Hi, our customers are small fabrication shops that weld frames, brackets and short pipes. They can't find welders, and they keep asking us for a robot. I'd like a floor-standing six-axis arm for arc welding that reaches 1,410 mm to the wrist centre and carries 5 kg at the flange, torch included. Plan on 600 a year.

It should swing at least 150° to each side. The wrist should roll at least 300° each way, so a pipe seam doesn't have to stop halfway. I want 130°/s or more on the first three axes, 300°/s on the wrist axes, and the wrist centre back within 0.1 mm every time. Ready to weld, with torch and hose gear, it must stay under 150 kg, because that's what their shop cranes lift. Expect spatter and grinding dust: IP54. It bolts to our pedestal, which has four M16 threads on a 240 mm square, and the tool face is ISO 9409-1-40-4-M6. The torch is bought with its collision mount and a ready-made hose package 32 mm thick. That hose mustn't flop into the work, and welding current must never get into the robot's bearings. Our existing cabinet supplies six 400 V three-phase drives, 24 V for brakes and a serial line for position data.

The arm should cost us no more than €10,000 to make, without cabinet and welding gear. We're machine builders with a decent machine shop and good outside suppliers, but there's only €150,000 for tooling on the whole arm, and four fitters to put it together.

## Design

**Where the reach comes from**

I need 1,410 mm from the base axis to the wrist centre. With the shoulder directly over A1, the two links have to make up all of it. If I set the shoulder 150 mm forward, they only need 1,260: 600 for the link arm and 660 for the forearm.

The worst static case for A2 is the arm stretched out level. With estimated masses of 17 kg for the link arm, 16 for the forearm, 7 for the wrist and 5 of payload, it is 9.81 × (17 × 0.30 + 16 × 0.75 + 7 × 1.12 + 5 × 1.40) = about 315 N m. Without the offset, every lever grows by an eighth and the figure is about 350. I keep the offset and the margin.

**Where the hose and the wrist motors go**

The 32 mm hose could run through the forearm, which would keep it tidy. But a size 20 strain-wave unit has a 21 mm hole, so the roll axis would need a much larger reducer at the far end of the arm. The hose therefore stays outside, and the price is that it winds round the wrist when A4 rolls. It lies in two clamps on a steel rail and over a curved guide behind the elbow.

The wrist motors could sit behind the elbow and drive through nested shafts. That takes weight off the front but adds tubes, bearings and bevel gears, all to be fitted by four people. Two 1.1 kg motors in the wrist cost A2 only 2.2 × 9.81 × 1.10 = 24 N m. So they lie across the wrist housing, 117.5 and 200 mm behind the wrist centre, each with a belt under its own side cover.

**Drives**

A1 must let the cables through its middle, so its motor stands 80 mm to one side. A 20-tooth pinion drives a 60-tooth gear on a hollow 36:1 cycloidal reducer, 108:1 in all. The motor's 3,000 rpm gives 167°/s, and I rate the axis at 154. At the 980 N m peak the teeth carry 980 / 36 / 0.06 = 454 N, which is little for module 2 and 16 mm of width. Mesh play of 0.1 mm becomes 0.1 / 60 / 36 × 1,410 = 0.065 mm at the wrist centre. To hold the gear centres, two dowels in a hole and a slot place the column on the reducer, and the motor's seat is machined from the same hole and slot.

A2 uses the same 1.5 kW motor, in line with a 117:1 reducer. It is rated at 440 N m against my 315. A3 has 0.8 kW and 79:1, so 165 N m against about 100. The three wrist axes share one 250 W motor size. A4 and A5 are rated at 19 and 22 N m, so 5 kg may sit 0.39 and 0.45 m from their axes. A6 is the tight one: 5.4 / (5 × 9.81) = 0.11 m. The torch weighs 1.6 kg about 160 mm off that axis and, with its holder, needs about 3 N m.

A5's output holds the swivel by friction under eight M4 screws on a 27 mm circle. With 7 kN each and an oily 0.08, they grip 8 × 7 × 0.08 × 13.5 = 60 N m, against a peak of 43. But that presses the heads into the cast swivel at 310 MPa, above A356's yield of about 200; a steel ring to spread it must be worked out.

**Castings**

The column, link arm, forearm, wrist housing and swivel are A356 aluminium, sand cast. Welded steel boxes would need no patterns, but they would need jigs and straightening. Dies for pieces this large would use up the tooling money. Sand casting asks for draft, 2.5 mm of stock on most machined faces, and openings that hold the cores. The base doesn't move, so it can be grey iron, which is cheaper and still leaves the total under 150 kg.

The link arm is a closed box with 9 mm walls, about 106 × 58 mm at its waist. Three 30 mm windows in the inner wall carry its core. At the upper window the section modulus against sideways bending is about 25,000 mm³. With the arm stretched out, A1's peak puts about 980 × 0.835 / 1.41 = 580 N m there, which is 23 MPa. The window's edge raises that to about 53, and sand-cast A356-T6 endures some 60, so fatigue with A2's load added must be worked out. Both wrist covers come from one pattern.

**Smaller pieces**

Lids, most brackets and the hose rail are laser-cut sheet, bent where needed. Shafts, flanges and tubes are turned. The A1 gears are cut from steel that is already quenched and tempered, so no later heat can distort the teeth. The hose guide is two ABS shells. Their curved bed would be slow to form in sheet, so I spend some tooling money on moulding them. The lids sit on 1.5 mm foam, which steel rings round the screws hold at 1 mm.

A 22 mm laminate flange behind the collision mount stops the welding current. Its screw heads lie sunk, with 22 − 4 − 1.6 − 6 = 10.4 mm of air between them and the live mount. The mount's own screws come nearer, to about 7.5 mm.

**Cables that have to turn**

Straight cables in the A1 tube would twist 170° over 0.167 m, about 1,000° per metre, where robot cable is usually allowed 180. So 730 mm of the bundle lies in the base as a loose coil that winds and unwinds like a clock spring. Above it, cables and tube turn together.

A4 has the same problem, with 350° each way. The wrist's wires lie in a three-turn coil, 660 mm long, round the rear of an acetal guide tube. The coil goes from 2.03 to 3.97 turns over the range. From column to forearm, eight cables run in a closed corrugated conduit, safe from spatter.

A 400 V supply gives a drive link of 400 × 1.41 = 564 V, so the motor phases have 830 V contacts in the base socket. The small motors' plugs all differ in size, so two axes can't be crossed there.

**Stops**

On A1 a pin under the column meets one upright buffer from either side, at 171°. Polyurethane blocks on the link arm stop A2 and A3. Whether they all can absorb full speed with full load isn't calculated yet.

Forward, A2 stops at 41.5° below level, with the elbow's axis still 400 − 600 × sin 41.5° = 2 mm above the foot. At 65° the link arm would reach 75 mm below the top of the connector box, and hit it with A1 past 130°. At 41.5° its underside is 400 − 67 × tan 41.5° − 70 / cos 41.5° = 247 mm up where it crosses the box's outer corner, and the box is 166 mm high. The toe that takes this blow is cast round the front edge of the column's cheek, so that it doesn't hang from the side alone.

**Assembly and service**

The robot goes together upward: base and A1 reducer, column, shoulder drive, link arm. The forearm is built on the bench with its A3 and A4 drives and then bolted on. The wrist follows with its own harness. The main harness is drawn in through the hood lid and the forearm's side cover; then come the other covers, oil and zero setting, and the welding gear last. The wrist's harness unplugs behind the forearm's side lid, and the conduit's rings are split, so both can be replaced without dismantling a reducer.

**Check against the brief**

- Reach: met, 150 + 600 + 660 = 1,410 mm.
- Payload of 5 kg: met at rated torque while the load's centre is within 110 mm of the A6 axis and 250 mm of the tool face. Further out, A6 or A4 limits it. Acceleration with full load is to be tested.
- Swing: met, 170° each way against 150. The link arm passes about 80 mm above the connector box even at its forward stop. The price is reach downward: with A2 held to 40° instead of 65, the wrist centre gets 600 × (sin 65° − sin 40°) = 158 mm less deep, to about 650 mm below the foot.
- Wrist roll: the arm alone turns 350° each way against 300. How far it can roll with the hose outside it is to be tested. At 300° some 2π × 80 × 300 / 360 = 420 mm of hose winds round it, so the free loop's length must be settled first.
- Speed: met, with 154, 154 and 228°/s on the main axes against 130, and 343, 384 and 721 on the wrist against 300.
- Repeatability of 0.1 mm: to be tested. If the gear centres stray to their worst, the A1 play could reach about 0.12 mm when a point is approached from both sides. The reducer may add its usual minute of arc, 1,410 × 0.00029 = 0.41 mm, which no finer gear would cure. Repeatability is measured from one side (ISO 9283), and weld programs must come to each point from the same side too. The buyer has yet to accept that; otherwise A1 needs a reducer and gears with less play.
- Mass: met, under 150 with 133 kg, of which 6 kg of welding gear is an estimate.
- IP54: to be tested.
- Pedestal, tool face and 400 V supply: met, with four 18 mm holes on a 240 mm square, four M6 on a 40 mm circle, 400 V motors and 24 V brakes. The serial protocol must still be matched to the cabinet.
- Hose and welding current: the hose is held at the column's foot, and from behind the elbow to about the middle of the forearm. Whether the free lengths stay out of the work, and follow the full swing, is to be tested, and so is the insulation.
- Cost: not costed against €10,000, nor are tooling against €150,000 and four fitters' hours for 600 a year; quotes and a timed build plan are needed. Sand castings, bought reducers, one motor type for A1 and A2 and one pattern for both wrist covers serve it.

The weak spots are mostly cables. The conduit flexes at a radius of about 46 mm by my estimate, where about 108 is usual for long life, so it and its cables are wear parts. Motor phases and the forearm's earth wire run in it, and worn cores could leave the forearm live. Both loops must be widened to flex at 108 mm or more; the longer conduit, the places of its ends and the room it takes beside the arm have to be worked out. The wrist's coil isn't guided turn by turn, and both coil lengths must be proved on the first robot. At 2.03 turns the wrist's needs a 52 mm radius where the forearm leaves about 45, so it must be shortened. The wrist motors are only 84 mm long, shorter than catalogue motors with a brake, so they are specials and a supply risk; a maker must confirm them before release.

The model that follows doesn't yet have the wider conduit loops, the shorter wrist coil or the steel ring under A5's screws. They hold up its release.

design.py (build123d, millimetres) builds the pieces and their assembly, and ends with product, the parts list, where each made piece names the folder of its shop programs. Its other words: bodies: what moves as one, the first standing still; joins: how the copies of a body hold; joints: a tree, each at 0 in the pose drawn; stops: copies that meet at the end of a range; couples: gears, screws, belts and cables; cables: drawn only; order: each copy with the way it comes from, and how far; show: about six seconds of the product at work; stands: false if it is held, hung or bolted down; mounted: what a wall, door or bench holds; yearly: how many are made in a year; spec: the ratings, loads, sizes and flows of such a product; drives: what moves each axis; tools: tool points with their payload; unit: two parts of one bought reducer or screw; harnesses: wires and cables with their ends, holds and runs, cut to length. Part 1 of 6:

FILE: design.py
"""Six-axis arc-welding robot, 5 kg payload, 1,410 mm reach, with torch, hose guide and hose package."""

import functools
import math
from bisect import bisect
from itertools import accumulate
from typing import NamedTuple

from build123d import *


PX, NX, PY, NY, PZ, NZ = (1, 0, 0), (-1, 0, 0), (0, 1, 0), (0, -1, 0), (0, 0, 1), (0, 0, -1)
ORIGIN = (0, 0, 0)
DOWN = (Align.CENTER, Align.CENTER, Align.MAX)

# ---------------------------------------------------------------- axes
SHOULDER_X, SHOULDER_Z = 150, 400
LINK_LENGTH = 600
ARM_OFFSET, FOREARM = 20, 660
FLANGE_X = 80
POSE = {"A1": -90, "A2": -121, "A3": 124.5, "A4": -46, "A5": 98, "A6": 0}
RANGE = {"A1": (-170, 170), "A2": (-180, 40), "A3": (-120, 158), "A4": (-350, 350), "A5": (-130, 130), "A6": (-350, 350)}
SPEED = {"A1": 154, "A2": 154, "A3": 228, "A4": 343, "A5": 384, "A6": 721}
RATIO = {"A1": 36, "A2": 117, "A3": 79, "A4": 50, "A5": 80, "A6": 50}  # of the reducers
STOP_AT = {"A2": (RANGE["A2"][0] - 1.5, RANGE["A2"][1] + 1.5), "A3": (RANGE["A3"][0] - 1.5, RANGE["A3"][1] + 1)}  # where the stop blocks are met

# ---------------------------------------------------------------- shop practice
DRAFT = 1.5
STOCK = 2.5  # left on cast faces for machining
BLEND_S, BLEND_M, BLEND_L, BLEND_XL = 2, 3, 4, 7  # radii in the inside corners of castings
LEAD_IN = 0.6
BEARING_GRIP = 0.01  # by how much a bearing's seat is tight
HUB_PILOT = 1.5  # how far a reducer's output enters its hub
WASHER_T = 1.6
RUBBER_GRIP = 0.5  # by how much a grommet or plug is larger than its hole
ENTRY_GRIP = 2.4  # the same for the seals round the cables, which are squeezed by over a tenth
FOAM_T, GASKET_T, GASKET_STOP = 1.5, 1, (4.2, 6)  # a gasket as cut and as fitted; the steel ring round each screw that leaves it so thick
O_RING_CORD, O_RING_GROOVE = 2.5, (2, 3.4)  # depth and width
MOTOR_RING_CORD, MOTOR_RING_SEAT = 1.5, (1.2, 2)  # the O-ring under a motor's flange or a collar: depth and width of its step
BATH_RING, BATH_GROOVE = (37, 2), (1.55, 2.5)  # the O-ring between swivel and A5 output: bore and cord; depth and width of its groove
PLUG_RING, BOLT_SEAL = (10, 14, 1), (10.7, 16, 1.5)  # DIN 7603 copper ring; bonded seal
STOP_BLOCK, SMALL_BLOCK, BLOCK_WEB, BLOCK_SCREW = (36, 40, 22), (34, 22, 17), 8, 9  # polyurethane: length along the blow, width, height; its screw's seat, and place from the back
GAUGE_W = 4  # the grooves in which a blade gauge sets the zero of a wrist axis
PITCH = {3: 0.5, 4: 0.7, 5: 0.8, 6: 1, 8: 1.25, 10: 1.5, 16: 2}
CLEAR = {3: 3.4, 4: 4.5, 5: 5.5, 6: 6.6, 8: 9, 10: 11, 16: 18}
HEAD = {3: 5.5, 4: 7, 5: 8.5, 6: 10, 8: 13, 10: 16, 16: 24}  # ISO 4762
SOCKET = {3: 2.5, 4: 3, 5: 4, 6: 5, 8: 6, 10: 8, 16: 14}

# ---------------------------------------------------------------- base
FOOT, FOOT_T, FOOT_R, ANCHOR_SQUARE = 290, 18, 26, 240
DRUM_R, DRUM_WALL, BASE_H = 144, 11, 232
DRUM_BAND = (222, 1.5)  # the step under the drum's rim: height and depth
DECK_LOW, DECK_SEAT, DECK_TOP = 146, 168, 172
BOX_W, BOX_Y, BOX_H = 152, 205, 166  # connector box
BOX_MID, BOX_WINDOW, BOX_STOCK = 88, (124, 120), 5.5
LID_SIZE, LID_T = (144, 146), 4
FLOOR_OPENING, FLOOR_RIM, FLOOR_PLATE, FLOOR_RECESS, FLOOR_SCREW_R = 224, 20, (256, 2), 8, 120  # the plate that closes the underside
PIN_D, PIN_R, PIN_ANGLE, PIN_OUT, PIN_IN, PIN_GRIP = 32, 175, 14, 38, 30, 0.06  # A1 stop pin, ground to u6
PIN_FLATS, PIN_FLAT_L = 18, 30  # across the two flats with which it meets the buffer, and their length
LUG_T, LUG_SPAN, LUG_FOOT, LUG_TOP = 44, (134, 197), BOX_H - 6, 191  # the lug on the connector box that carries the A1 buffer
BUFFER_D, BUFFER_H, BUFFER_STUD = 36, 30, (16, 20)
STOP_AT["A1"] = tuple(s * (180 - math.degrees(math.asin((PIN_FLATS + BUFFER_D) / 2 / PIN_R))) for s in (-1, 1))
DRAIN1_R, DRAIN1_Z = 37.5, 157
ZERO_R, ZERO_ANGLE = 134, 212
ZERO_BUSH_L, ZERO_BUSH_HEAD, ZERO_BUSH_BORE = 12, (12, 4), 4
TIE_HOLES, TIE_LEG, TIE_W, TIE_T, TIE_FOOT = 14, 68, 26, 3, 13  # tie bracket
TIE_R, TIE_ANGLE, TIE_BACK = 118, 15, 12  # where it hangs under the deck, and the tie's place from the end of its leg

# ---------------------------------------------------------------- A1: hollow cycloidal reducer behind a spur stage
A1_CARRIER_D, A1_CARRIER_H, A1_CASE_D, A1_FLANGE_D, A1_FLANGE_T, A1_PILOT_H = 150, 72, 182, 222, 20, 8
A1_CASE_R, A1_CARRIER_R, A1_BOLT_START, A1_BOLT_SINK = 104, 56, 20, 11
A1_CASE_ANGLES = (-126, -102, -78, -54, 54, 78, 102, 126)
CASE_PIN, CASE_PIN_OUT, CASE_PIN_ANGLES = (6, 16), 6, (66, -114)  # two dowels, in a hole and a slot, place the column on the reducer, and so hold the gears' centres
A1_HOLLOW, A1_SHAFT_D, A1_HUB_D, A1_SPIGOT, A1_GEAR_R = 48, 65, 80, 52, 33
A1_BEARING, A1_NECK_D = (19, 31), 61  # where the unit's bearing holds its input shaft both ways, and the shaft above it
GEAR_MODULE, GEAR_TEETH, PINION_TEETH, GEAR_BACKLASH = 2, 60, 20, 0.05  # each gear's teeth are thinned by so much
GEAR_Z, GEAR_W = 266, 16
PINION_W, PINION_HUB, PINION_L, END_WASHER = 18, 34, 59, (25, 5)
TUBE_D, TUBE_BORE, TUBE_COLLAR, TUBE_COLLAR_T, TUBE_SEAT, TUBE_TOP = 45, 36, 68, 4, 292, 301  # the cable tube hangs in the column and turns with it
TUBE_END_D, TUBE_END, TUBE_TRACK, TUBE_SCREW_R, TUBE_SCREW_ANGLES = 43, 134, 174, 28.5, (0, 90, 180, 260)  # its screws fit in one position only
LOOP_ARM_T, LOOP_HUB_R, LOOP_R, LOOP_LEG, LOOP_SEAT = 8, 31, 43, 118, 0.8  # the arm and bracket on its end that wind the cable coil; depth of the set screw's seat
COIL_SWEEP = 480  # degrees from the fixed tie to the turning one, clockwise, as drawn
LOOP_ANGLE = (TIE_ANGLE - COIL_SWEEP) % 360
CARRIER_RING = {"A1": 85, "A2": 70, "A3": 70}  # bore of the O-ring in each carrier's face
SEAL_D, SEAL_W = 62, 8

# ---------------------------------------------------------------- column
PLATE_Z, PLATE_RIM, PLATE_TOP, PLATE_R, PLATE_ROUND = 234, 259, 266, 141, 7  # the turntable rises from its rim toward the dome
PLATE_FLAT, LIFT_AT, LIFT_PAD = 128, (57, 247), (42, 31)  # two pads on each side have the threads for the lifting gear
MOTOR1_X = -GEAR_MODULE * (GEAR_TEETH + PINION_TEETH) / 2
MOTOR1_Z, SEAT_T, SEAT_CORNER = 330, 13, 13
PEDESTAL_R, PEDESTAL_ROOM = (61, 51), 43  # at its foot and at its top; inside
DOME_R, DOME_TOP, DOME_ROUND, CHAMBER_R, CHAMBER_TOP = 79, 306, 13, 68, 288
CHEEK_NEAR, CHEEK_FAR, CHEEK_R, CHEEK_ROUND = -38, 30, 98, 10
CHEEK_LINE = [(MOTOR1_X, PLATE_Z - 5), (-20, 360), (-2, 420), (42, 465), (190, 272), (190, PLATE_Z - 5)]
CABLE_ROOM, CABLE_ROOM_Y = [(-22, DOME_TOP), (-22, 313), (-10, 326), (-10, 362), (-4, 390), (8, 416), (26, 438), (46, 453), (60, 440), (66, 340), (66, DOME_TOP)], (-28, 21)
HOOD_AT, HOOD_SIZE, HOOD_WINDOW = (37, 68, 365), (78, 82), (56, 60)  # gives the cables room to turn out of the A1 tube
GLAND_HOLE, GLAND_BORE, GLAND_L = 40, 23.5, 14
EARTH_PAD, EARTH_PAD_SIZE, EARTH_PITCH = (74, 34, 438), (18, 52), 17  # three studs, one for each earth wire
SPARE_AT, SPARE_RING = (6, 338), 28
BOSS_Y, REAR_BOSS_X = -63, (20, 58)  # the boss and the toe that the A2 stop blocks meet
PIN_BOSS = (56, 42)  # round the A1 stop pin: width and height
CONDUIT_D, CONDUIT_HOLE, SLEEVE_L = 31, 36, 24
CONDUIT_AT, CONDUIT_SLANT = (127, CHEEK_NEAR, 286), 45  # the conduit leaves the cheek slanting to the rear, so that its loop rolls with A2
CABLE_POCKET, CABLE_POCKET_AT = (96, 36, 12), (132, -16, 287)  # behind it, open to the far side: length, height, corner; the middle of its floor

# ---------------------------------------------------------------- link arm: z along it
LINK_OUT, LINK_PART, LINK_CHANNEL = -128, -112, -124
LINK_ROWS = [(0, 70, -125, -67), (80, 70, -129, -67), (170, 65, -131, -67), (290, 58, -132, -68), (400, 53, -132, -74), (500, 56, -131, -83), (600, 61, -125, -98)]  # z, half width, outer y, inner y
LINK_HUB_R = (75, 66)
LINK_RECESS = ((61, 16, 42, 30), (55, 8, 39, 15))  # radius and depth of the screw recess and of the dish, at shoulder and elbow
LINK_CHANNEL_LINE = [(92, 36), (290, 30), (508, 29)]  # z, half width
LINK_RIB = (425, 7, 6)  # across the channel: z, width, height
LINK_WALL, LINK_CORE, LINK_WINDOWS, LINK_WINDOW_D = 9, (86, 480), (185, 262, 425), 30  # a closed box, its core held through three windows in the inner wall
LINK_RELIEF = (106, -95)  # radius and floor of the room for the A3 reducer and the arm's nub
LINK_BOSSES = [(-55, 68), (55, 68), (-40, 290), (40, 290), (-35, 539)]
LINK_BOSS_R, LINK_PAD_Y = 11, -133
A2_BLOCK_X, A2_BLOCK_Z, A2_PAD_Y = 66, {-1: 117, 1: 138}, -65  # x of the stop blocks' faces, and z of the rear and the front one
A3_PAD_Y, BLOCK_RIB = -67, 22
LINK_EARTH = (0, -105, LINK_WINDOWS[0])  # a boss inside the box, under its first window
CLAMP_Z, CLAMP_D, CLAMP_W, CLAMP_SCREWS, CLAMP_AXIS = (144, 467), 76, 28, 27, 35
CLAMP_RIBS, CLAMP_OUTLET = 9, 8  # the lower clamp's two ribs from its middle, and the outlet in its foot
CLAMP_TILT = 25  # by how much its ball insert is set toward the link arm
SLIDE_BORE, SLIDE_FLARE, SLIDE_TURN = 36, 4, 15  # the conduit slides in the upper ring: its bore, how much wider its mouths are, and how far it is turned toward the front

# ---------------------------------------------------------------- arm: x along the forearm
ARM_ROWS = [(56, -48, 78, -54, 58, 5), (130, -45, 76, -54, 68, 5), (250, -40, 74, -54, 68, 5), (290, -36, 73, -54, 66, 4), (326, -33, 72, -53, 60, 2.8), (352, -32, 72, -52, 52, 2), (370, -32, 72, -52, 52, 2)]  # x, z0, z1, y0, y1, fullness
ARM_ROOM_ROWS = [(65, -38, 68, -45, 48, 4), (130, -36, 67, -45, 52, 4), (250, -31, 65, -45, 52, 4), (290, -27, 64, -45, 52, 3.4), (325, -22, 62, -42, 50, 2.6)]
BARREL_R, NECK_NEAR, NECK_X = 75, -74, 128
NOSE_X, A4_SEAT = 368.5, 352
NEAR_FRAME, NEAR_FACE, NEAR_WINDOW = (201, 17, 158, 88), -56, (126, 56)  # x, z, length, height
FAR_FRAME, FAR_FACE = (202, 20, 272, 100), 76
FAR_WINDOWS = [(101, 42, 72), (201, 122, 72), (285, 78, 61)]  # x, length, height: behind the plugs, over the A4 motor, over its bracket and belt
KEEL = (265, -45, 40, 14, -64)  # the pad that meets the A3 stop block when the arm folds: x, its face's z, length, height, near y
NUB_ANGLE, NUB_R, NUB_T, NUB_Y, NUB_ROOT = 28, (77, 99), 28, -92, -50  # ahead of the elbow hub: meets the small stop block when the arm folds over backwards
RAIL_PADS, RAIL_Z = (84, 204), 85
MOTOR3_TURN = 10  # the A3 motor's sockets look down and forward by so much
COVER_SIZE, COVER_T, COVER_BOSS = (152, 82), 6, (74, 70, 18)  # the boss under the spigot, round at its rear: length, width, front corners
ENTRY, ENTRY_H, ENTRY_TILT = (188, 21), 19, 20  # the spigot's seat: x and z, height on the cover, and its lean toward the wrist
SPIGOT_FLANGE, SPIGOT_D, SPIGOT_SEAT, SPIGOT_L, SPIGOT_R = 64, 46, 42, 46, 27.5
LEAD_CHUTE = 14  # the width of the ramp in the boss, down which the A3 cables leave the spigot
LOCK_RING, SPIGOT_LIP = (36, 5), 3  # the ring that holds the conduit behind the lip of the spigot
SPIGOT_PILOT, INLET_SINK, INLET_HOLE, INLET_BORE, INLET_L = 5, 6.5, 34, 16, 8  # the spigot's pilot squeezes the rim of the seal round the cables that enter the arm
PLUG_BRACKET_AT, PLUG_LEG, PLUG_W, PLUG_T, PLUG_SCREWS, ARM_EARTH_Y = (146, FAR_FACE - 8, ARM_OFFSET), 98, 58, 2, 36, 44
GRIP_X, GRIP_W, GRIP_LEG = 118, 28, 50  # the bracket to which the fixed end of the wrist's coil is tied, under the same screws
GRIP_SHIELD, GRIP_SHIELD_R = (70, 80), 20  # beyond the tie it widens round the A4 axis, and keeps the coil off the plugs
PLUG_PLACES = {("A5", "power"): (11, 20), ("A5", "resolver"): (-12, 20), ("A6", "power"): (11, -20), ("A6", "resolver"): (-12, -20)}  # y and z from the A4 axis
PLATE_AT, PLATE_SIZE, PLATE_T = (293, -56, 17), (16, 42), 0.8  # rating plate

# ---------------------------------------------------------------- A4: hollow strain wave unit 20 behind a belt
A4_FLANGE_D, A4_FLANGE_T, A4_CASE_R, A4_BODY, A4_DEPTH, A4_OUT, A4_OUT_D, A4_OUT_R = 95, 8, 42, 74, 25.5, 19, 62, 20
A4_HOLLOW, A4_SHAFT_D, A4_INPUT_D, A4_INPUT_R, A4_INPUT_END, A4_GAUGE_Y = 21, 26, 34, 13.75, -31.5, 50
A4_MOTOR_X, BRACKET_T, BRACKET_SEAT_Y, BRACKET_FEET = 300, 8, 62, 36
FOOT_L, FOOT_W, FOOT_WEB, FOOT_SCREWS, FOOT_PIN_L = 25, 11, 7, 14, 16  # each foot of the motor bracket has two screws, and slides on a dowel between them
SHIM_SIZE, SHIM_T, SHIM_WAY = (27, 10), 2, 26  # the slotted shim under each foot is chosen to give the belt its tension; the room in which it slides in
GUIDE_TUBE_D, GUIDE_TUBE_BORE, GUIDE_TUBE_L, GUIDE_COLLAR, GUIDE_COLLAR_T, GROMMET_BORE = 19, 15, 306, 30, 4, 7  # the tube turns with the wrist, and reaches to the arm's rear
WIRE_WINDOW, WIRE_WINDOW_END, TIE_BRIDGE, TIE_HOLE = (34, 10), 20, 9, 5  # where the wires leave it: length and width, and how far from its end; the bridge there to which they are tied, and the tie's hole
COLLAR_PIN, COLLAR_PIN_R, COLLAR_PIN_OUT, COLLAR_NOTCH = (2.5, 8), 12.5, 3.5, 3  # a dowel in the wrist housing drives it by a notch in its collar
TUBE_BUSH, TUBE_BUSH_BARB = (20, 22, 4), 0.4  # clips into the plug bracket and steadies it: bore, outside and length
WRIST_COIL_TURNS, WRIST_COIL_L, WRIST_COIL_LEAD = 3, 660, 30  # the coil of wires round its rear end: turns with A4 at zero, length, and the angle at which it leaves the tie

# ---------------------------------------------------------------- belts: HTD 5M, 6 wide
BELT_PITCH, BELT_W, BELT_BACK, BELT_LAND, BELT_TOOTH = 5, 6, 1.15, 0.57, 2
PULLEY_TEETH, A4_PULLEY_TEETH, PULLEY_W, PULLEY_RIM, PULLEY_BORE, PULLEY_BOSS = 20, 28, 9.5, 1, 8, 2
BELT_TEETH, BELT_TAKE_UP = {"A4": 43, "A5": 67, "A6": 100}, 2
KEY, KEY_L, PULLEY_KEY_Z = 3, 8, -1  # the 3 x 3 key of an 8 mm servo shaft, in each small hub, and its place from the middle of a pulley

# ---------------------------------------------------------------- wrist: origin at the wrist centre
WRIST_REAR = A4_SEAT + A4_OUT - FOREARM
WRIST_ROWS = [(WRIST_REAR - HUB_PILOT - STOCK, 52, 52, 2), (-262, 57, 50, 2.3), (-225, 63, 48, 2.7), (-170, 64, 46, 3), (-80, 64, 44, 3.4), (0, 63, 44, 4), (16, 62, 41.5, 4), (28, 59.5, 33.5, 4), (36.5, 54, 21, 4.4), (41, 50, 8, 4.6)]  # x, half width, half height, fullness
WRIST_SIDE, COVER_START = 45, -262
SLOT_HALF, SLOT_END, SLOT_SCOOP = 31.5, -72, -118
WRIST_ROOM, WRIST_ROOM_NOSE, WRIST_WALL, ACCESS_D = (33, 36), (24, 25), 10, 50
PLUG_NOTCH, WRIST_EARTH_X = 32, -236  # height of the notches through which the motors are plugged
WRIST_BUFFER = ((26, 8), (6.5, 25))  # radius and height of its shoulder and of its tip
MOTOR_PLATE, MOTOR_PLATE_T, MOTOR_PLATE_Y, MOTOR_PLATE_SCREWS = (82, 57), 3, 41, (34, 22)
COVER_SCREWS = [(x, s * z) for x, z in ((-28, 30), (-92, 33), (-164, 33), (-251, 20)) for s in (1, -1)]
COVER_SEAT, COVER_SHALLOW, COVER_DEEP = 50, (-241, -66, 26.5, 49.5), (-222, 22, 21, 57.5)  # pockets: from x, to x, half height, floor
PULLEY_Y = 46
A5_FLANGE_D, A5_SEAT, A5_FLANGE_T, A5_CASE_R, A5_BODY, A5_OUT, A5_OUT_D, A5_OUT_R = 72, 38, 4, 32.5, 58, 23, 46, 13.5  # flat strain wave unit 17
A6_FLANGE_D, A6_SEAT, A6_FLANGE_T, A6_CASE_R, A6_BODY, A6_DEPTH, A6_OUT, A6_OUT_D, A6_OUT_R = 60, 57, 5, 27, 48, 24, 66, 44, 9  # strain wave unit 14
SWIVEL_R, SWIVEL_HALF, SWIVEL_BORE, SWIVEL_WEB = 35, 30, 36, 18
FORK_BEARING, FORK_BEARING_Y = (50, 65, 7), -34
CROSS_BEARING, CROSS_SEAL_W = (10, 19, 5), 7  # 6800
TRUNNION_ENDS, TRUNNION_HEAD, TRUNNION_R, TRUNNION_SEAT = (-44, -24), 54, 21, -40
MITRE_MODULE, MITRE_TEETH, MITRE_FACE, MITRE_BACK, MITRE_HUB, MITRE_SHIM = 1.25, 20, 5, 22, 19, (8, 14, 0.5)
TOOL_D, TOOL_BORE, TOOL_BORE_DEPTH, TOOL_R, TOOL_SPIGOT = 50, 25, 9.5, 20, 10  # ISO 9409-1-40-4-M6
DRIVE_PIN_R, DOWEL_L = 16, 12  # a diamond dowel beside the pilot carries the torque of A6
MOUNT_PIN = 6  # two dowels in each end of the collision mount

# ---------------------------------------------------------------- welding gear
INSULATOR_D, INSULATOR_T, INSULATOR_WEB, MOUNT_R = 84, 22, 4, 35
INSULATOR_CONE = (60, 11)  # its seat's diameter and the cone's height: it clears the fork at the ends of A5
MOUNT_BEND, MOUNT_ANGLE, BELLOWS_R = 56, 45, 51
POST_DISC_T, POST_D, POST_L = 10, 24, 70
POST_FLAT, POST_SCREW_Z = 8, (36, 56)  # the torch arm is screwed against a flat on the post
TORCH_ARM_Z, TORCH_ARM_W, TORCH_SEAT, TORCH_ARM_SCREW = (24, 66), 34, 56, (94, 10)
STEADY_X, STEADY_T, KNOB_X, KNOB = 32, 12, (64, 88), (21, 34, 25)  # the jaw that steadies the torch's coupling against the pull of the hose; its knobs: diameter, height, thread
COUPLING_D = 44
TORCH_X, TORCH_BODY, TORCH_NECK, TORCH_BEND, TORCH_NOZZLE = 126, (70, 58, 112), 32, 30, 84
HOSE_D, HOSE_Y = 32, -12
RAIL_T, RAIL_SIDES, RAIL_ENDS = 4, (-52, 26), (-57, 272)
RAIL_SKIRT, RAIL_POINT, RAIL_EAR = (68, 70), (30, 8), (-28, 110)  # skirt: from x, down to z; length and rise of its point; ear: to x, up to z
RAIL_TONGUE, TONGUE_PAD, PAD_DROOP = (218, 64, 50), 18, 20  # at x, length, angle; the end over which the hose lies, turned down so that its edge is clear
PIPE_CLAMP, PIPE_CLAMP_X, PIPE_CLAMP_SCREWS, CLAMP_PLATE_T = (30, 59, 21), (-8, 42), 20, 3  # DIN 3015-1, group 4
GUIDE_HALF, GUIDE_WALL, GUIDE_BOSS = 19, 2.5, 8
GUIDE_LINE = [(-54, 84), (-150, 43), (-185, -48), (-165, -165), (-146, -181), (-128, -163), (-133, -65), (-116, -10), (-70, 33), (-54, 58)]
GUIDE_BED = [(-62, 68), (-141, 32), (-171, -48), (-155, -160), (-144, -171), (-132, -160), (-136, -65), (-119, -8), (-73, 35), (-62, 53)]  # the wall on which the hose lies
GUIDE_SCREWS = [(-154, -18), (-98, 46), (-152, -86), (-144, -154), (-147, -124)]  # two with the cheek, two in the tail, one with the keeper
KEEPER_REACH, KEEPER_TIP, KEEPER_W, KEEPER_T, KEEPER_ANGLE, STRAP_W = 50, 7, 18, 1.5, 10, 8
CHEEK_T, CHEEK_SCREWS = 5, [(-50, 103), (-35, 103), (-46, 73)]  # two in the rail's ear, one in the gusset's foot
GUSSET_T, GUSSET_OUTLINE = 3, [(RAIL_ENDS[0], 116, 3), (RAIL_ENDS[0], 55, 3), (-14, 87, 3), (-29, 109, 6)]
CHEEK_OUTLINE = [(-30, 109), (RAIL_ENDS[0], 113), (RAIL_ENDS[0], 85), (-149, 45), (-183, -29), (-138, -29), (-113, 8), (-70, 40), (-50, 62), (-18, 87)]
HOLDER_EYE, HOLDER_HOLE, HOLDER_T = (226, 40), 40, 4

# ---------------------------------------------------------------- resolver board and sockets
BOARD, BOARD_R, BOARD_T, BOARD_Z, BOARD_HOLES, STANDOFF_L = (116, 72), 4, 1.6, 108, (108, 64), 25  # 4 clear of the cast window, at its corners too
POWER_SOCKET, POWER_FLANGE_T, POWER_CUTOUT, POWER_HOLES, POWER_AT = (140, 43), 5, (113, 36), (130, 32), (0, -39)  # heavy-duty bulkhead housing, size 24B
MODULE, MODULE_PITCH, MODULE_PLACES = (14.2, 34), 14.7, 6  # in its frame, from -x: a blank, then modules for the phases of two axes and for the brakes, earths and screens of three, in turn
SOCKET_BACK = -GASKET_T - LID_T - 6  # where the cores enter its modules
DATA_AT, DATA_THREAD = (-30, 28), 16  # the board stands clear behind it
DATA_PINS = ("+24V", "GND", "LINE_A", "LINE_B")
DATA_CONTACTS = (1, 3, 2, 4)  # theirs in the M12 socket, IEC 61076-2-101: the supply has one diagonal pair and the serial line the other
RESOLVER_PINS = ("EXC_P", "EXC_N", "{}_SIN_P", "{}_SIN_N", "{}_COS_P", "{}_COS_N", "{}_TEMP", "GND", "SCREEN")


class Servo(NamedTuple):
    """A bought servo motor: the shaft points along +z from the flange's face."""

    side: float
    flange: float
    body: float
    cap: float
    pilot: float
    circle: float
    screw: int
    shaft: float
    reach: float
    key: float


class Cycloid(NamedTuple):
    """A bought cycloidal reducer: the case's flange seats on z = 0 and the output looks up."""

    flange_d: float
    flange_t: float
    case_r: float
    screw: int
    body: float
    depth: float
    out: float
    out_d: float
    out_r: float
    gear: float
    start: float


class Plug(NamedTuple):
    """A crimp housing; depth: how far it enters its socket."""

    name: str
    width: float
    height: float
    depth: float


# Each small motor has plugs of its own sizes, so that the leads of two axes can't be crossed
SMALL_PLUGS = {axis: {"power": Plug(f"Micro-Fit 2x{power}", 3 * power + 0.9, 6.9, 6), "resolver": Plug(f"DF11 2x{resolver}", 2 * resolver + 2, 5, 4.5)}
               for axis, power, resolver in (("A4", 6, 7), ("A5", 4, 6), ("A6", 5, 5))}
SOCKET_GAP, SOCKET_BACKSET = 3, 14  # between a motor's two sockets, and from its end to those in its side
MAIN_MOTOR = Servo(116, 12, 157, 43, 95, 130, 8, 19, 50, 6)
ELBOW_MOTOR = Servo(96, 10, 116, 34, 80, 100, 6, 14, 30, 5)
ARM_MOTOR = Servo(55, 8, 70, 14, 40, 63, 4, 8, 21, KEY)
WRIST_MOTOR = ARM_MOTOR._replace(reach=15)
A2_GEAR = Cycloid(184, 12, 84, 6, 150, 44, 20, 130, 52, 32, 1.5)
A3_GEAR = Cycloid(146, 10, 67, 5, 122, 34, 18, 112, 47, 26, 7.5)
RING_SCREWS = 24
A2_SEAT, NECK2_Y, MOTOR2_Y = -40, 20, 48
A3_SEAT, NECK3_Y, MOTOR3_Y = -78, -42, -22
SHAFT_COLLAR, PILOT_H, LARGE_PILOT_H = 6, 2.5, 3


# ================================================================ helpers
def on(point, out, across=None):
    """The plane through a point whose z points along out."""
    return Plane(origin=point, x_dir=across or (PY if abs(out[0]) > 0.9 else PX), z_dir=out)


def moved(point, way, by):
    return tuple(p + w * by for p, w in zip(point, way))


def ring(centre, out, radius, count, start=0.0):
    """Points on a bolt circle; count may be a list of angles."""
    angles = [start + 360 * k / count for k in range(count)] if isinstance(count, int) else count
    return [tuple(round(v, 4) for v in on(centre, out).from_local_coords((radius * math.cos(math.radians(a)), radius * math.sin(math.radians(a))))) for a in angles]


def grid(centre, out, length, width):
    """The four corners of a rectangle of holes."""
    return [tuple(round(v, 4) for v in on(centre, out).from_local_coords((u * length / 2, v * width / 2))) for u, v in ((1, 1), (-1, 1), (-1, -1), (1, -1))]


class Holes(NamedTuple):
    """Drilled holes; at: their mouths; kind: drill, tap or ream; sink: diameter and depth of a counterbore."""

    name: str
    at: list
    out: tuple
    d: float
    depth: float
    kind: str = "drill"
    through: bool = False
    sink: tuple = ()
    fine: float = 0

    @property
    def pitch(self):
        return self.fine or PITCH[self.d]

    @property
    def core(self):
        return round(self.d - self.pitch + 0.01, 1)


class Bore(NamedTuple):
    """A round seat or faced circle; cored: the hole that is there before; a fit is H7 and has a lead-in."""

    name: str
    at: tuple
    out: tuple
    d: float
    depth: float
    cored: float = 0
    fit: bool = False


class Flat(NamedTuple):
    """A milled face or pocket; at: the middle of its floor; stock: how much stands above it."""

    name: str
    at: tuple
    out: tuple
    length: float
    width: float
    stock: float
    corner: float = 25


class Groove(NamedTuple):
    """A slot with round ends, as wide as its cutter; at: the middle of its floor."""

    name: str
    at: tuple
    out: tuple
    along: tuple
    length: float
    width: float
    stock: float


class RingGroove(NamedTuple):
    """An O-ring's groove in a face, as wide as its cutter; d: its outside."""

    name: str
    at: tuple
    out: tuple
    d: float
    depth: float
    width: float


def hole_and_slot(holes, more=0.0):
    """The seats of a pair of dowels: the second is a slot that points at the first."""
    (x0, y0, _), (x1, y1, _), depth = *holes.at, holes.depth + more
    along = tuple(Vector(x1 - x0, y1 - y0).normalized())
    return [holes._replace(at=holes.at[:1]), Groove("dowel slot", moved(holes.at[1], holes.out, -depth), holes.out, along, holes.d + 2, holes.d, depth)]


def ring_seat(name, face, out, d):
    depth, width = MOTOR_RING_SEAT
    return Bore(f"{name} O-ring seat", face, out, d + 2 * width, depth, d - 5)


def at(point, out, across=None):
    return on(point, out, across).location


def spin(angle):
    return Rot(0, 0, angle)


def link_at(angle):
    """The link arm on the column, at an angle of A2."""
    return Pos(SHOULDER_X, 0, SHOULDER_Z) * Rot(0, angle + 90, 0)


def arm_at(angle):
    """The arm on the link arm, at an angle of A3."""
    return Pos(0, 0, LINK_LENGTH) * Rot(0, angle - 90, 0)


def pilot(d, close=False):
    """The size of a unit's pilot that slides into a seat of d; close: a ground one that sets the centres of two gears."""
    return d - (0.02 if close else 0.14 if d > 100 else 0.06)


def turned(profile, plane=Plane.XY, mode=Mode.ADD):
    """Revolves a list of (radius, height) about the plane's z."""
    with BuildSketch(Plane(origin=plane.origin, x_dir=plane.x_dir, z_dir=-plane.y_dir)) as half:
        Polygon(*profile, align=None)
    revolve(half.sketch, Axis(plane.origin, plane.z_dir), mode=mode)


def slab(plane, length, width, corner, height, taper=0.0, mode=Mode.ADD):
    """A rounded rectangle raised from a plane."""
    with BuildSketch(plane) as outline:
        RectangleRounded(length, width, corner) if corner else Rectangle(length, width)
    extrude(outline.sketch, amount=height, taper=taper, mode=mode)


def post(point, out, radius, height, taper=0.0, mode=Mode.ADD):
    """A round boss, with draft if it is cast."""
    turned([(0, 0), (radius, 0), (radius - height * math.tan(math.radians(taper)), height), (0, height)], on(point, out), mode)


def sunk(points, out, d, depth):
    with Locations(*[on(p, out).location for p in points]):
        Cylinder(d / 2, depth, align=DOWN, mode=Mode.SUBTRACT)


def machine(cuts):
    """Takes faces, seats and holes out of the piece that is being built."""
    for cut in cuts:
        if isinstance(cut, Flat):
            slab(on(cut.at, cut.out), cut.length, cut.width, cut.corner, cut.stock, mode=Mode.SUBTRACT)
        elif isinstance(cut, Groove):
            with BuildSketch(on(cut.at, cut.out, cut.along)) as slot:
                SlotOverall(cut.length, cut.width)
            extrude(slot.sketch, amount=cut.stock, mode=Mode.SUBTRACT)
        elif isinstance(cut, RingGroove):
            r = cut.d / 2
            turned([(r - cut.width, 0), (r - cut.width, -cut.depth), (r, -cut.depth), (r, 0)], on(cut.at, cut.out), Mode.SUBTRACT)
        elif isinstance(cut, Bore):
            r = cut.d / 2
            mouth = [(r, -LEAD_IN), (r + LEAD_IN, 0)] if cut.fit else [(r, 0)]
            turned([*dict.fromkeys([(0, 0), (0, -cut.depth), (r, -cut.depth), *mouth])], on(cut.at, cut.out), Mode.SUBTRACT)
        else:
            if cut.sink:
                sunk(cut.at, cut.out, *cut.sink)
            sunk(cut.at, cut.out, cut.d, cut.depth)
            if cut.kind == "tap" and not cut.through:
                sunk(cut.at, cut.out, cut.core, cut.depth + 2.5 * cut.pitch)


def section(x, y0, y1, z0, z1, n, mid, slope):
    """The outline across X at x: y0 to y1 wide at height mid, z0 to z1 high; n: how full it is above and below."""
    y, half, edges = (y0 + y1) / 2, (y1 - y0) / 2, []
    for high, power in zip((z1 - mid, z0 - mid), n):
        lean = min(slope * abs(high), 0.6 * half)
        turns = [k * math.pi / 400 for k in range(401)]
        rise = [abs(math.sin(t)) ** (2 / power) if 0 < k < 400 else 0 for k, t in enumerate(turns)]
        fine = [Vector(x, y + (half - lean * r) * math.copysign(abs(math.cos(t)) ** (2 / power), math.cos(t)), mid + high * r) for t, r in zip(turns, rise)]
        run = [0, *accumulate((b - a).length for a, b in zip(fine, fine[1:]))]
        spots = [(bisect(run, s := run[-1] * k / 12) - 1, s) for k in range(1, 12)]
        points = [fine[0], *(fine[i] + (fine[i + 1] - fine[i]) * ((s - run[i]) / (run[i + 1] - run[i])) for i, s in spots), fine[-1]]
        ways = [Vector(0, -lean, way * high).normalized() * (run[-1] / 12) for way in (1, -1)]
        edges.append(Edge.make_spline(points, ways, parameters=list(range(13)), scale=False))
    return Wire(edges)


def even(rows, count):
    """Rows at even steps, on curves that pass through the given ones and never overshoot them."""
    steps = [math.hypot(b[0] - a[0], max(abs(v - u) for u, v in zip(a[1:5], b[1:5]))) for a, b in zip(rows, rows[1:])]
    rates = [[(v - u) / h for u, v in zip(a, b)] for a, b, h in zip(rows, rows[1:], steps)]
    slopes = [rates[0], *([2 * p * q / (p + q) if p * q > 0 else 0 for p, q in zip(a, b)] for a, b in zip(rates, rates[1:])), rates[-1]]
    out = []
    for i in range(count):
        s, k = i * sum(steps) / (count - 1), 0
        while k < len(steps) - 1 and s > steps[k]:
            s, k = s - steps[k], k + 1
        t, h = s / steps[k], steps[k]
        out.append([(1 + 2 * t) * (1 - t) ** 2 * a + t * (1 - t) ** 2 * h * p + t * t * (3 - 2 * t) * b + t * t * (t - 1) * h * q for a, b, p, q in zip(rows[k], rows[k + 1], slopes[k], slopes[k + 1])])
    return out


def flowing(rows, mid, at=Plane.XY, count=16):
    """A smooth cast body along X through rows (x, y0, y1, z0, z1, n above, n below), parted at z = mid."""
    return Solid.make_loft([at * section(*r[:5], r[5:], mid, math.tan(math.radians(DRAFT))) for r in even(rows, count)])


def drafted(plane, outline, near, far, mode=Mode.ADD):
    """Raises an outline to both sides of the parting, with draft."""
    for way, height in ((1, near), (-1, far)):
        extrude(outline, amount=height, dir=plane.z_dir * way, taper=DRAFT, mode=mode)


def tangent(point, centre, radius, side):
    """Where a line from the point touches the circle."""
    dx, dz = point[0] - centre[0], point[1] - centre[1]
    angle = math.atan2(dz, dx) + side * math.acos(radius / math.hypot(dx, dz))
    return centre[0] + radius * math.cos(angle), centre[1] + radius * math.sin(angle)


def pitch_radius(teeth):
    return teeth * BELT_PITCH / (2 * math.pi)


def belt_centres(teeth, first, second):
    """The distance between two pulleys that a belt of so many teeth asks for."""
    r1, r2, centres = pitch_radius(first), pitch_radius(second), teeth * BELT_PITCH / 2
    for _ in range(8):
        slant = math.asin((r2 - r1) / centres)
        centres = (teeth * BELT_PITCH - math.pi * (r1 + r2) - 2 * slant * (r2 - r1)) / (2 * math.cos(slant))
    return centres


CENTRES = {"A4": belt_centres(BELT_TEETH["A4"], PULLEY_TEETH, A4_PULLEY_TEETH), "A5": belt_centres(BELT_TEETH["A5"], PULLEY_TEETH, PULLEY_TEETH), "A6": belt_centres(BELT_TEETH["A6"], PULLEY_TEETH, PULLEY_TEETH)}
LEAN = math.tan(math.radians(DRAFT))

# ================================================================ base
ANCHOR_HOLES = Holes("anchor holes", grid((0, 0, FOOT_T + STOCK), PZ, ANCHOR_SQUARE, ANCHOR_SQUARE), PZ, CLEAR[16], FOOT_T + STOCK, through=True, sink=(32, STOCK + 2))
CARRIER_HOLES = Holes("A1 carrier threads", ring((0, 0, DECK_SEAT), PZ, A1_CARRIER_R, 9, A1_BOLT_START), PZ, 10, DECK_SEAT - DECK_LOW, "tap", True)
LUG = spin(PIN_ANGLE - POSE["A1"])  # x points outward
BUFFER = LUG * Pos(PIN_R, 0, LUG_TOP)
BUFFER_AT = tuple(round(v, 3) for v in BUFFER.position)
FLOOR_HOLES = Holes("floor plate threads", ring((0, 0, FLOOR_RECESS), NZ, FLOOR_SCREW_R, 8, 22.5), NZ, 4, 8, "tap")
DRAIN1_HOLE = Holes("A1 oil drain", [(DRUM_R - 2, 0, DRAIN1_Z)], PX, 10, 13, "tap", False, (15, 3), 1)  # below the reducer
LID_HOLES = Holes("lid threads", [(x * (LID_SIZE[0] / 2 - 5), BOX_Y, BOX_MID + z * (LID_SIZE[1] / 2 - 6)) for x in (-1, 1) for z in (-1, 0, 1)], PY, 4, 10, "tap")
TIE = spin(TIE_ANGLE) * at((TIE_R, 0, DECK_LOW), NZ, NX)
BASE_TIE_HOLES = Holes("tie bracket threads", [tuple(round(v, 3) for v in (TIE * Pos(TIE_FOOT, s * TIE_HOLES / 2, DECK_LOW - DECK_TOP)).position) for s in (-1, 1)], PZ, 5, DECK_TOP - DECK_LOW, "tap", True)
EARTH_HOLES = Holes("earth threads", [(s * 40, 92, DECK_TOP) for s in (-1, 1)], PZ, 6, DECK_TOP - DECK_LOW, "tap", True)
BASE_CUTS = [
    Flat("foot", (0, (BOX_Y - FOOT / 2) / 2, 0), NZ, FOOT + 30, BOX_Y + FOOT / 2 + 50, BOX_STOCK + 0.5),
    Holes("locating pin holes", [(s * (ANCHOR_SQUARE / 2 + 10), -s * (ANCHOR_SQUARE / 2 - 30), 0) for s in (-1, 1)], NZ, 12, 11, "ream"),
    Bore("floor plate recess", ORIGIN, NZ, FLOOR_PLATE[0] + 2, FLOOR_RECESS, FLOOR_OPENING), FLOOR_HOLES,
    Bore("rim", (0, 0, BASE_H + STOCK), PZ, 2 * DRUM_R + 6, STOCK, 2 * (DRUM_R - 22)),
    Bore("deck", (0, 0, DECK_TOP + STOCK), PZ, A1_FLANGE_D - 4, STOCK, TUBE_D - 6),
    Bore("A1 carrier seat", (0, 0, DECK_TOP), PZ, A1_CARRIER_D, DECK_TOP - DECK_SEAT, TUBE_D - 6, True),
    Bore("seal seat", (0, 0, DECK_SEAT), PZ, SEAL_D, SEAL_W, TUBE_D - 6, True),
    Bore("tube clearance", (0, 0, DECK_SEAT - SEAL_W), PZ, TUBE_D + 3, DECK_SEAT - SEAL_W - DECK_LOW + 1, TUBE_D - 6),
    Holes("A1 oil sump", [(DRAIN1_R, 0, DECK_SEAT)], PZ, 8, DECK_SEAT - DRAIN1_Z),
    ANCHOR_HOLES, CARRIER_HOLES, BASE_TIE_HOLES, EARTH_HOLES,
    Holes("A1 zero hole", ring((0, 0, BASE_H), PZ, ZERO_R, [ZERO_ANGLE + POSE["A1"]]), PZ, 4, 8, "ream"),
    Flat("lid face", (0, BOX_Y, BOX_H / 2), PY, BOX_W + 30, BOX_H + 30, BOX_STOCK),
    Bore("buffer seat", moved(BUFFER_AT, PZ, STOCK), PZ, LUG_T + 6, STOCK), Holes("buffer thread", [BUFFER_AT], PZ, BUFFER_STUD[0], BUFFER_STUD[1] + 1, "tap"),
    LID_HOLES, DRAIN1_HOLE,
    Holes("A1 oil way", DRAIN1_HOLE.at, PX, DRAIN1_HOLE.core, DRUM_R + 2 - DRAIN1_R),
]


@functools.cache
def base_outside():
    height = BASE_H + STOCK
    with BuildPart() as casting:
        slab(Plane.XY.offset(-STOCK), FOOT + 1, FOOT + 1, FOOT_R, FOOT_T + STOCK, DRAFT)
        fillet(casting.edges().group_by(Axis.Z)[-1], 4)
        (band, step), skin = DRUM_BAND, lambda z: DRUM_R - z * math.tan(math.radians(1))
        turned([(0, 0), (DRUM_R, 0), (skin(band), band), (skin(band + step) - step, band + step), (skin(height) - step, height), (0, height)])
        slab(Plane.XY.offset(-STOCK).shift_origin((0, (BOX_Y + BOX_STOCK + 100) / 2, -STOCK)), BOX_W + 6, BOX_Y + BOX_STOCK - 100, 6, BOX_H + STOCK, 1.1)
        fillet([edge for edge in casting.edges(Select.NEW) if edge.center().Z > FOOT_T + 1], BLEND_L)
        slab(Plane(LUG * Pos(sum(LUG_SPAN) / 2, 0, LUG_FOOT)), LUG_SPAN[1] - LUG_SPAN[0], LUG_T, 14, LUG_TOP + STOCK - LUG_FOOT, DRAFT)
        cup = DRUM_R - DRUM_WALL - 4  # in which the reducer stands
        turned([(0, DECK_TOP + STOCK), (cup - 7, DECK_TOP + STOCK), (cup - 2, DECK_TOP + STOCK + 5), (cup, height), (0, height)], mode=Mode.SUBTRACT)
    return casting.part

@functools.cache
def base_room():
    inner, mouth = DRUM_R - DRUM_WALL - 1, FLOOR_OPENING / 2
    with BuildPart() as core:
        turned([(0, -30), (mouth - 1, -30), (mouth, -STOCK), (mouth, FLOOR_RIM), (inner - 5, FLOOR_RIM), (inner, FLOOR_RIM + 5), (inner - 2, DECK_LOW - 8), (inner - 10, DECK_LOW), (TUBE_D / 2 - 3, DECK_LOW), (TUBE_D / 2 - 3, DECK_TOP + STOCK), (TUBE_D / 2 - 4, DECK_TOP + 20), (0, DECK_TOP + 20)])
        slab(on((0, 100, BOX_MID), PY), *BOX_WINDOW, 8, BOX_Y - 100 + 12)
    return core.part


def cast_and_machined(outside, room, cuts):
    with BuildPart() as piece:
        add(outside)
        if room:
            add(room, mode=Mode.SUBTRACT)
        machine(cuts)
    return piece.part


def make_base():
    return cast_and_machined(base_outside(), base_room(), BASE_CUTS)


# ================================================================ column
SHOULDER = (SHOULDER_X, 0, SHOULDER_Z)
CASE_PIN_HOLES = Holes("A1 case dowel hole", ring((0, 0, PLATE_Z), PZ, A1_CASE_R, CASE_PIN_ANGLES), NZ, CASE_PIN[0], CASE_PIN_OUT + 2, "ream")
CASE1_HOLES = Holes("A1 case screws", ring((0, 0, PLATE_TOP), PZ, A1_CASE_R, A1_CASE_ANGLES), PZ, CLEAR[8], PLATE_TOP - PLATE_Z, through=True, sink=(14, 13))
MOTOR1_HOLES = Holes("A1 motor threads", ring((MOTOR1_X, 0, MOTOR1_Z), PZ, MAIN_MOTOR.circle / 2, 4, 45), PZ, 8, SEAT_T, "tap", True)
CASE2_HOLES = Holes("A2 case threads", ring(moved(SHOULDER, PY, A2_SEAT), NY, A2_GEAR.case_r, RING_SCREWS, A2_GEAR.start), NY, 6, 15, "tap")
MOTOR2_HOLES = Holes("A2 motor threads", ring(moved(SHOULDER, PY, MOTOR2_Y), PY, MAIN_MOTOR.circle / 2, 4, 45), PY, 8, 15, "tap")
PIN_AT = ring((0, 0, PLATE_Z), PZ, PIN_R, [PIN_ANGLE])[0]
ZERO1_HOLE = Holes("A1 zero bush seat", ring((0, 0, PLATE_RIM + 2), PZ, ZERO_R, [ZERO_ANGLE]), PZ, 8, PLATE_RIM + 2 - PLATE_Z, "ream", True, (13, 4))
HOLDER_HOLES = Holes("hose holder threads", [(162, y, PLATE_Z) for y in (-20, 12)], NZ, 6, 12, "tap")
HOOD_HOLES = Holes("hood lid threads", grid(HOOD_AT, PY, HOOD_SIZE[0] - 13, HOOD_SIZE[1] - 13), PY, 4, 10, "tap")
COLUMN_EARTH_HOLES = Holes("earth threads", [moved(EARTH_PAD, PZ, k * EARTH_PITCH) for k in (-1, 0, 1)], PY, 6, 12, "tap")
TUBE_THREADS = Holes("cable tube threads", ring((0, 0, TUBE_SEAT), PZ, TUBE_SCREW_R, [LOOP_ANGLE - 90 + a for a in TUBE_SCREW_ANGLES]), NZ, 4, 8, "tap")
FILLER1_HOLE = Holes("A1 oil filler", [(-8, -54, DOME_TOP + 1)], PZ, 10, DOME_TOP + 1 - CHAMBER_TOP, "tap", True, (15, 4), 1)
SPARE_HOLE = Holes("spare port", [(SPARE_AT[0], CHEEK_NEAR, SPARE_AT[1])], NY, 10, CABLE_ROOM_Y[0] - CHEEK_NEAR, "tap", True, (SPARE_RING, 1.5), 1)
DRAIN2_HOLE = Holes("A2 oil drain", [(SHOULDER_X, CHEEK_FAR + 2, 330)], PY, 10, 15, "tap", False, (15, 3), 1)
LIFT_HOLES = [Holes("lifting threads", [(s * LIFT_AT[0], side * PLATE_FLAT, LIFT_AT[1]) for s in (-1, 1)], (0, side, 0), 10, 16, "tap") for side in (-1, 1)]
CONDUIT_WAY = Pos(CONDUIT_AT) * spin(-CONDUIT_SLANT) * at(ORIGIN, NY)  # z points out of the cheek
COLUMN_CUTS = [
    Flat("underside", (30, 0, PLATE_Z), NZ, 376, 290, 5.5),
    Bore("A1 case seat", (0, 0, PLATE_Z), NZ, A1_CASE_D + 0.2, A1_PILOT_H + 1, A1_CASE_D - 6, True),  # it takes the O-ring, and leaves the placing to the dowels
    Bore("cable tube collar seat", (0, 0, CHAMBER_TOP), NZ, TUBE_COLLAR + 1, TUBE_SEAT - CHAMBER_TOP, TUBE_BORE - 2),
    ring_seat("cable tube", (0, 0, TUBE_SEAT), NZ, TUBE_D),
    Bore("cable tube seat", (0, 0, TUBE_SEAT + MOTOR_RING_SEAT[0]), NZ, TUBE_D, TUBE_TOP - TUBE_SEAT, TUBE_BORE - 2, True),
    Bore("cable way", (0, 0, TUBE_TOP + 1), NZ, TUBE_D - 4, 6, TUBE_BORE - 2), TUBE_THREADS,
    Bore("stop pin seat", PIN_AT, NZ, PIN_D, PIN_IN, 0, True), HOLDER_HOLES,
    Flat("A1 motor face", (MOTOR1_X - 11, 0, MOTOR1_Z), PZ, 140, 140, 3.5, 10),
    ring_seat("A1 motor", (MOTOR1_X, 0, MOTOR1_Z), PZ, MAIN_MOTOR.pilot),
    Bore("A1 motor pilot", (MOTOR1_X, 0, MOTOR1_Z - MOTOR_RING_SEAT[0]), PZ, MAIN_MOTOR.pilot, 7, 2 * PEDESTAL_ROOM, True),
    MOTOR1_HOLES, CASE1_HOLES, *hole_and_slot(CASE_PIN_HOLES), ZERO1_HOLE, FILLER1_HOLE,
    Bore("A2 face", moved(SHOULDER, PY, A2_SEAT - STOCK), NY, A2_GEAR.flange_d + 10, STOCK, A2_GEAR.body - 6),
    Bore("A2 case pilot", moved(SHOULDER, PY, A2_SEAT), NY, A2_GEAR.body, A2_GEAR.depth + 1, A2_GEAR.body - 6, True),
    Bore("A2 motor pilot", moved(SHOULDER, PY, NECK2_Y), NY, MAIN_MOTOR.pilot, MOTOR2_Y + 0.5 - NECK2_Y, MAIN_MOTOR.pilot - 5, True),
    CASE2_HOLES, SPARE_HOLE,
    Flat("A2 motor face", moved(SHOULDER, PY, MOTOR2_Y), PY, MAIN_MOTOR.side + 10, MAIN_MOTOR.side + 10, STOCK, 10),
    ring_seat("A2 motor", moved(SHOULDER, PY, MOTOR2_Y), PY, MAIN_MOTOR.pilot),
    Bore("A2 motor pilot", moved(SHOULDER, PY, MOTOR2_Y - MOTOR_RING_SEAT[0]), PY, MAIN_MOTOR.pilot, LEAD_IN, MAIN_MOTOR.pilot, True),
    Flat("hood face", HOOD_AT, PY, HOOD_SIZE[0] + 6, HOOD_SIZE[1] + 6, STOCK, 10),
    Flat("earth pad", EARTH_PAD, PY, EARTH_PAD_SIZE[0] + 4, EARTH_PAD_SIZE[1] + 4, STOCK, 5.5),
    MOTOR2_HOLES, HOOD_HOLES, COLUMN_EARTH_HOLES, DRAIN2_HOLE, *LIFT_HOLES,
]


@functools.cache
def column_outside():
    low, under = PLATE_Z - 5, MOTOR1_Z - SEAT_T
    with BuildSketch(Plane.XZ) as cheek:
        foot, rear, bend, top, chin, toe = CHEEK_LINE
        crown, throat = tangent(top, SHOULDER[::2], CHEEK_R, -1), tangent(chin, SHOULDER[::2], CHEEK_R, 1)
        with BuildLine():
            Polyline(foot, (foot[0], MOTOR1_Z + STOCK), (rear[0], MOTOR1_Z + STOCK), rear)  # it runs on into the pedestal
            ThreePointArc(rear, bend, top)
            Line(top, crown)
            ThreePointArc(crown, (SHOULDER_X + CHEEK_R, SHOULDER_Z), throat)
            Polyline(throat, chin, toe, foot)
        make_face()
        fillet(cheek.vertices().sort_by_distance((*chin, 0))[0], 30)
    struck = lambda end, side, by=0: tuple((link_at(STOP_AT["A2"][end]) * Pos(side * A2_BLOCK_X, 0, A2_BLOCK_Z[side] + by)).position)[::2]  # on the face of a stop block
    with BuildSketch(Plane.XZ.offset(-CHEEK_NEAR - 2)) as rear_boss:
        (x0, x1), crest = REAR_BOSS_X, struck(0, -1)[1]
        Polygon((x0 - 4, PLATE_Z), (x1 + 14, PLATE_Z), (x1, crest), (x0, crest), align=None)
        fillet(rear_boss.vertices().group_by(Axis.Y)[-1], 7)
    with BuildSketch(Plane.XZ.offset(-CHEEK_NEAR - 2)) as toe_boss:
        heel, instep = struck(1, 1, 17), struck(1, 1, -19)
        Polygon((PLATE_R - 40, PLATE_Z - 3), (heel[0] - 22, PLATE_Z - 3), heel, instep, (PLATE_R - 40, instep[1] - 14), align=None)
        fillet(toe_boss.vertices().group_by(Axis.Y)[-1], 5)
    with BuildSketch(Plane.XZ) as seat:
        with Locations((MOTOR1_X, (under + MOTOR1_Z + STOCK + 1) / 2)):
            Rectangle(MAIN_MOTOR.side + 3, SEAT_T + STOCK + 1)
    with BuildPart() as motor_seat:
        drafted(Plane.XZ, seat.sketch, MAIN_MOTOR.side / 2, MAIN_MOTOR.side / 2)
        fillet(motor_seat.edges().filter_by(lambda edge: abs(edge.center().Y) > MAIN_MOTOR.side / 2 - 1 and abs(edge.center().X - MOTOR1_X) > 1), SEAT_CORNER)
        fillet([edge for edge in motor_seat.edges() if edge.bounding_box().max.Z < under + 3 and (abs(edge.center().X - MOTOR1_X) > 1 or abs(edge.center().Y) > 1)], 5)
    with BuildSketch(Plane.XZ) as boss:
        with Locations((PIN_AT[0], low + PIN_BOSS[1] / 2)):
            RectangleRounded(PIN_BOSS[0] + 3, PIN_BOSS[1], 3)
    with BuildPart() as pin_boss:
        drafted(Plane.XZ, boss.sketch, 1, PIN_AT[1] + PIN_BOSS[0])
        slab(on((PIN_AT[0], PIN_AT[1] - 30, low), PZ), PIN_BOSS[0] + 6, PIN_BOSS[0] + 60, 22, PIN_BOSS[1], mode=Mode.INTERSECT)
    with BuildPart() as upright:
        drafted(Plane.XZ, cheek.sketch, -CHEEK_NEAR, CHEEK_FAR)
        fillet([edge for side in (0, -1) for edge in upright.faces().sort_by(Axis.Y)[side].edges() if edge.center().Z > low + 5], CHEEK_ROUND)
    above = lambda edges, z: [edge for edge in edges if edge.bounding_box().min.Z > z]
    with BuildPart() as casting:
        with BuildSketch(Plane.XZ) as half:  # turntable, and the dome over the centre gear
            Polygon((0, low), (PLATE_R + 20, low), (PLATE_R + 20, PLATE_RIM - 2), (DOME_R, PLATE_TOP), (DOME_R - 5, DOME_TOP - 2), (0, DOME_TOP), align=None)
            for corner, radius in (((DOME_R, PLATE_TOP), BLEND_XL + 2), ((DOME_R, DOME_TOP), DOME_ROUND)):
                fillet(half.vertices().sort_by_distance((*corner, 0))[0], radius)
        revolve(axis=Axis.Z)
        turned([(0, PLATE_Z), (PEDESTAL_R[0], PLATE_Z), (PEDESTAL_R[1], MOTOR1_Z + 10), (0, MOTOR1_Z + 10)], on((MOTOR1_X, 0, 0), PZ, PY))
        fillet(casting.edges(Select.NEW), BLEND_XL)
        with BuildSketch(Plane.XY.offset(low)) as plan:
            Circle(PLATE_R + 0.5)
            Rectangle(3 * PLATE_R, 2 * (PLATE_FLAT - 1), mode=Mode.INTERSECT)
            fillet(plan.vertices().filter_by(lambda corner: abs(corner.Y) > PLATE_R / 2), 40)
        extrude(amount=MOTOR1_Z + 20 - low, taper=2, mode=Mode.INTERSECT)
        fillet(above([edge for face in casting.faces() if face.bounding_box().min.Z < low + 1 for edge in face.edges()], PLATE_Z), PLATE_ROUND)
        add(upright.part)
        fillet(above(casting.edges(Select.NEW), PLATE_Z), BLEND_XL - 1)
        slab(on((MOTOR1_X - 1, 0, under + 4), PZ), MAIN_MOTOR.side, MAIN_MOTOR.side, 0, 40, mode=Mode.SUBTRACT)
        add(motor_seat.part)
        for holes in LIFT_HOLES:
            for x, y, _ in holes.at:
                slab(on(moved((x, y, low + LIFT_PAD[1] / 2), holes.out, -34), holes.out), *LIFT_PAD, 7, 34, DRAFT)
        with BuildSketch(Plane.YZ):  # draft of the underside
            for s in (-1, 1):
                Polygon(*[(0, low), (0, low - 5), (s * PLATE_R, low - 5), (s * PLATE_R, low + PLATE_R * math.tan(math.radians(1.1)))][::s], align=None)
        extrude(amount=SHOULDER_X + CHEEK_R, both=True, mode=Mode.SUBTRACT)
        with BuildPart(mode=Mode.PRIVATE) as rear_stop:
            extrude(rear_boss.sketch, amount=CHEEK_NEAR + 2 - BOSS_Y, dir=NY, taper=DRAFT)
            fillet(rear_stop.faces().sort_by(Axis.Y)[0].edges(), 6)
        add(rear_stop.part)
        fillet(casting.edges(Select.NEW), BLEND_M)
        with BuildPart(mode=Mode.PRIVATE) as front_stop:
            extrude(toe_boss.sketch, amount=CHEEK_NEAR + 2 - BOSS_Y, dir=NY, taper=DRAFT)
            fillet(front_stop.faces().sort_by(Axis.Y)[0].edges(), 3)
            extrude(toe_boss.sketch, amount=-CHEEK_NEAR - 2, dir=PY, taper=-DRAFT)  # round the cheek's front edge, back to the parting
        add(front_stop.part)
        add(pin_boss.part)
        post(moved(SHOULDER, PY, CHEEK_NEAR + 8), NY, A2_GEAR.flange_d / 2 + 2.2, CHEEK_NEAR + 8 - A2_SEAT + STOCK, DRAFT)
        slab(on(moved(SHOULDER, PY, CHEEK_FAR - 2), PY), MAIN_MOTOR.side + 6, MAIN_MOTOR.side + 6, 14, MOTOR2_Y + STOCK - CHEEK_FAR + 2, DRAFT)
        fillet(casting.edges(Select.NEW), BLEND_L)
        slab(on((HOOD_AT[0], CHEEK_FAR - 12, HOOD_AT[2]), PY), HOOD_SIZE[0] + 2.5, HOOD_SIZE[1] + 2.5, 9, HOOD_AT[1] + STOCK - CHEEK_FAR + 12, DRAFT)
        slab(on((EARTH_PAD[0], CHEEK_FAR - 6, EARTH_PAD[2]), PY), *EARTH_PAD_SIZE, 6, EARTH_PAD[1] + STOCK - CHEEK_FAR + 6, DRAFT)
    return casting.part
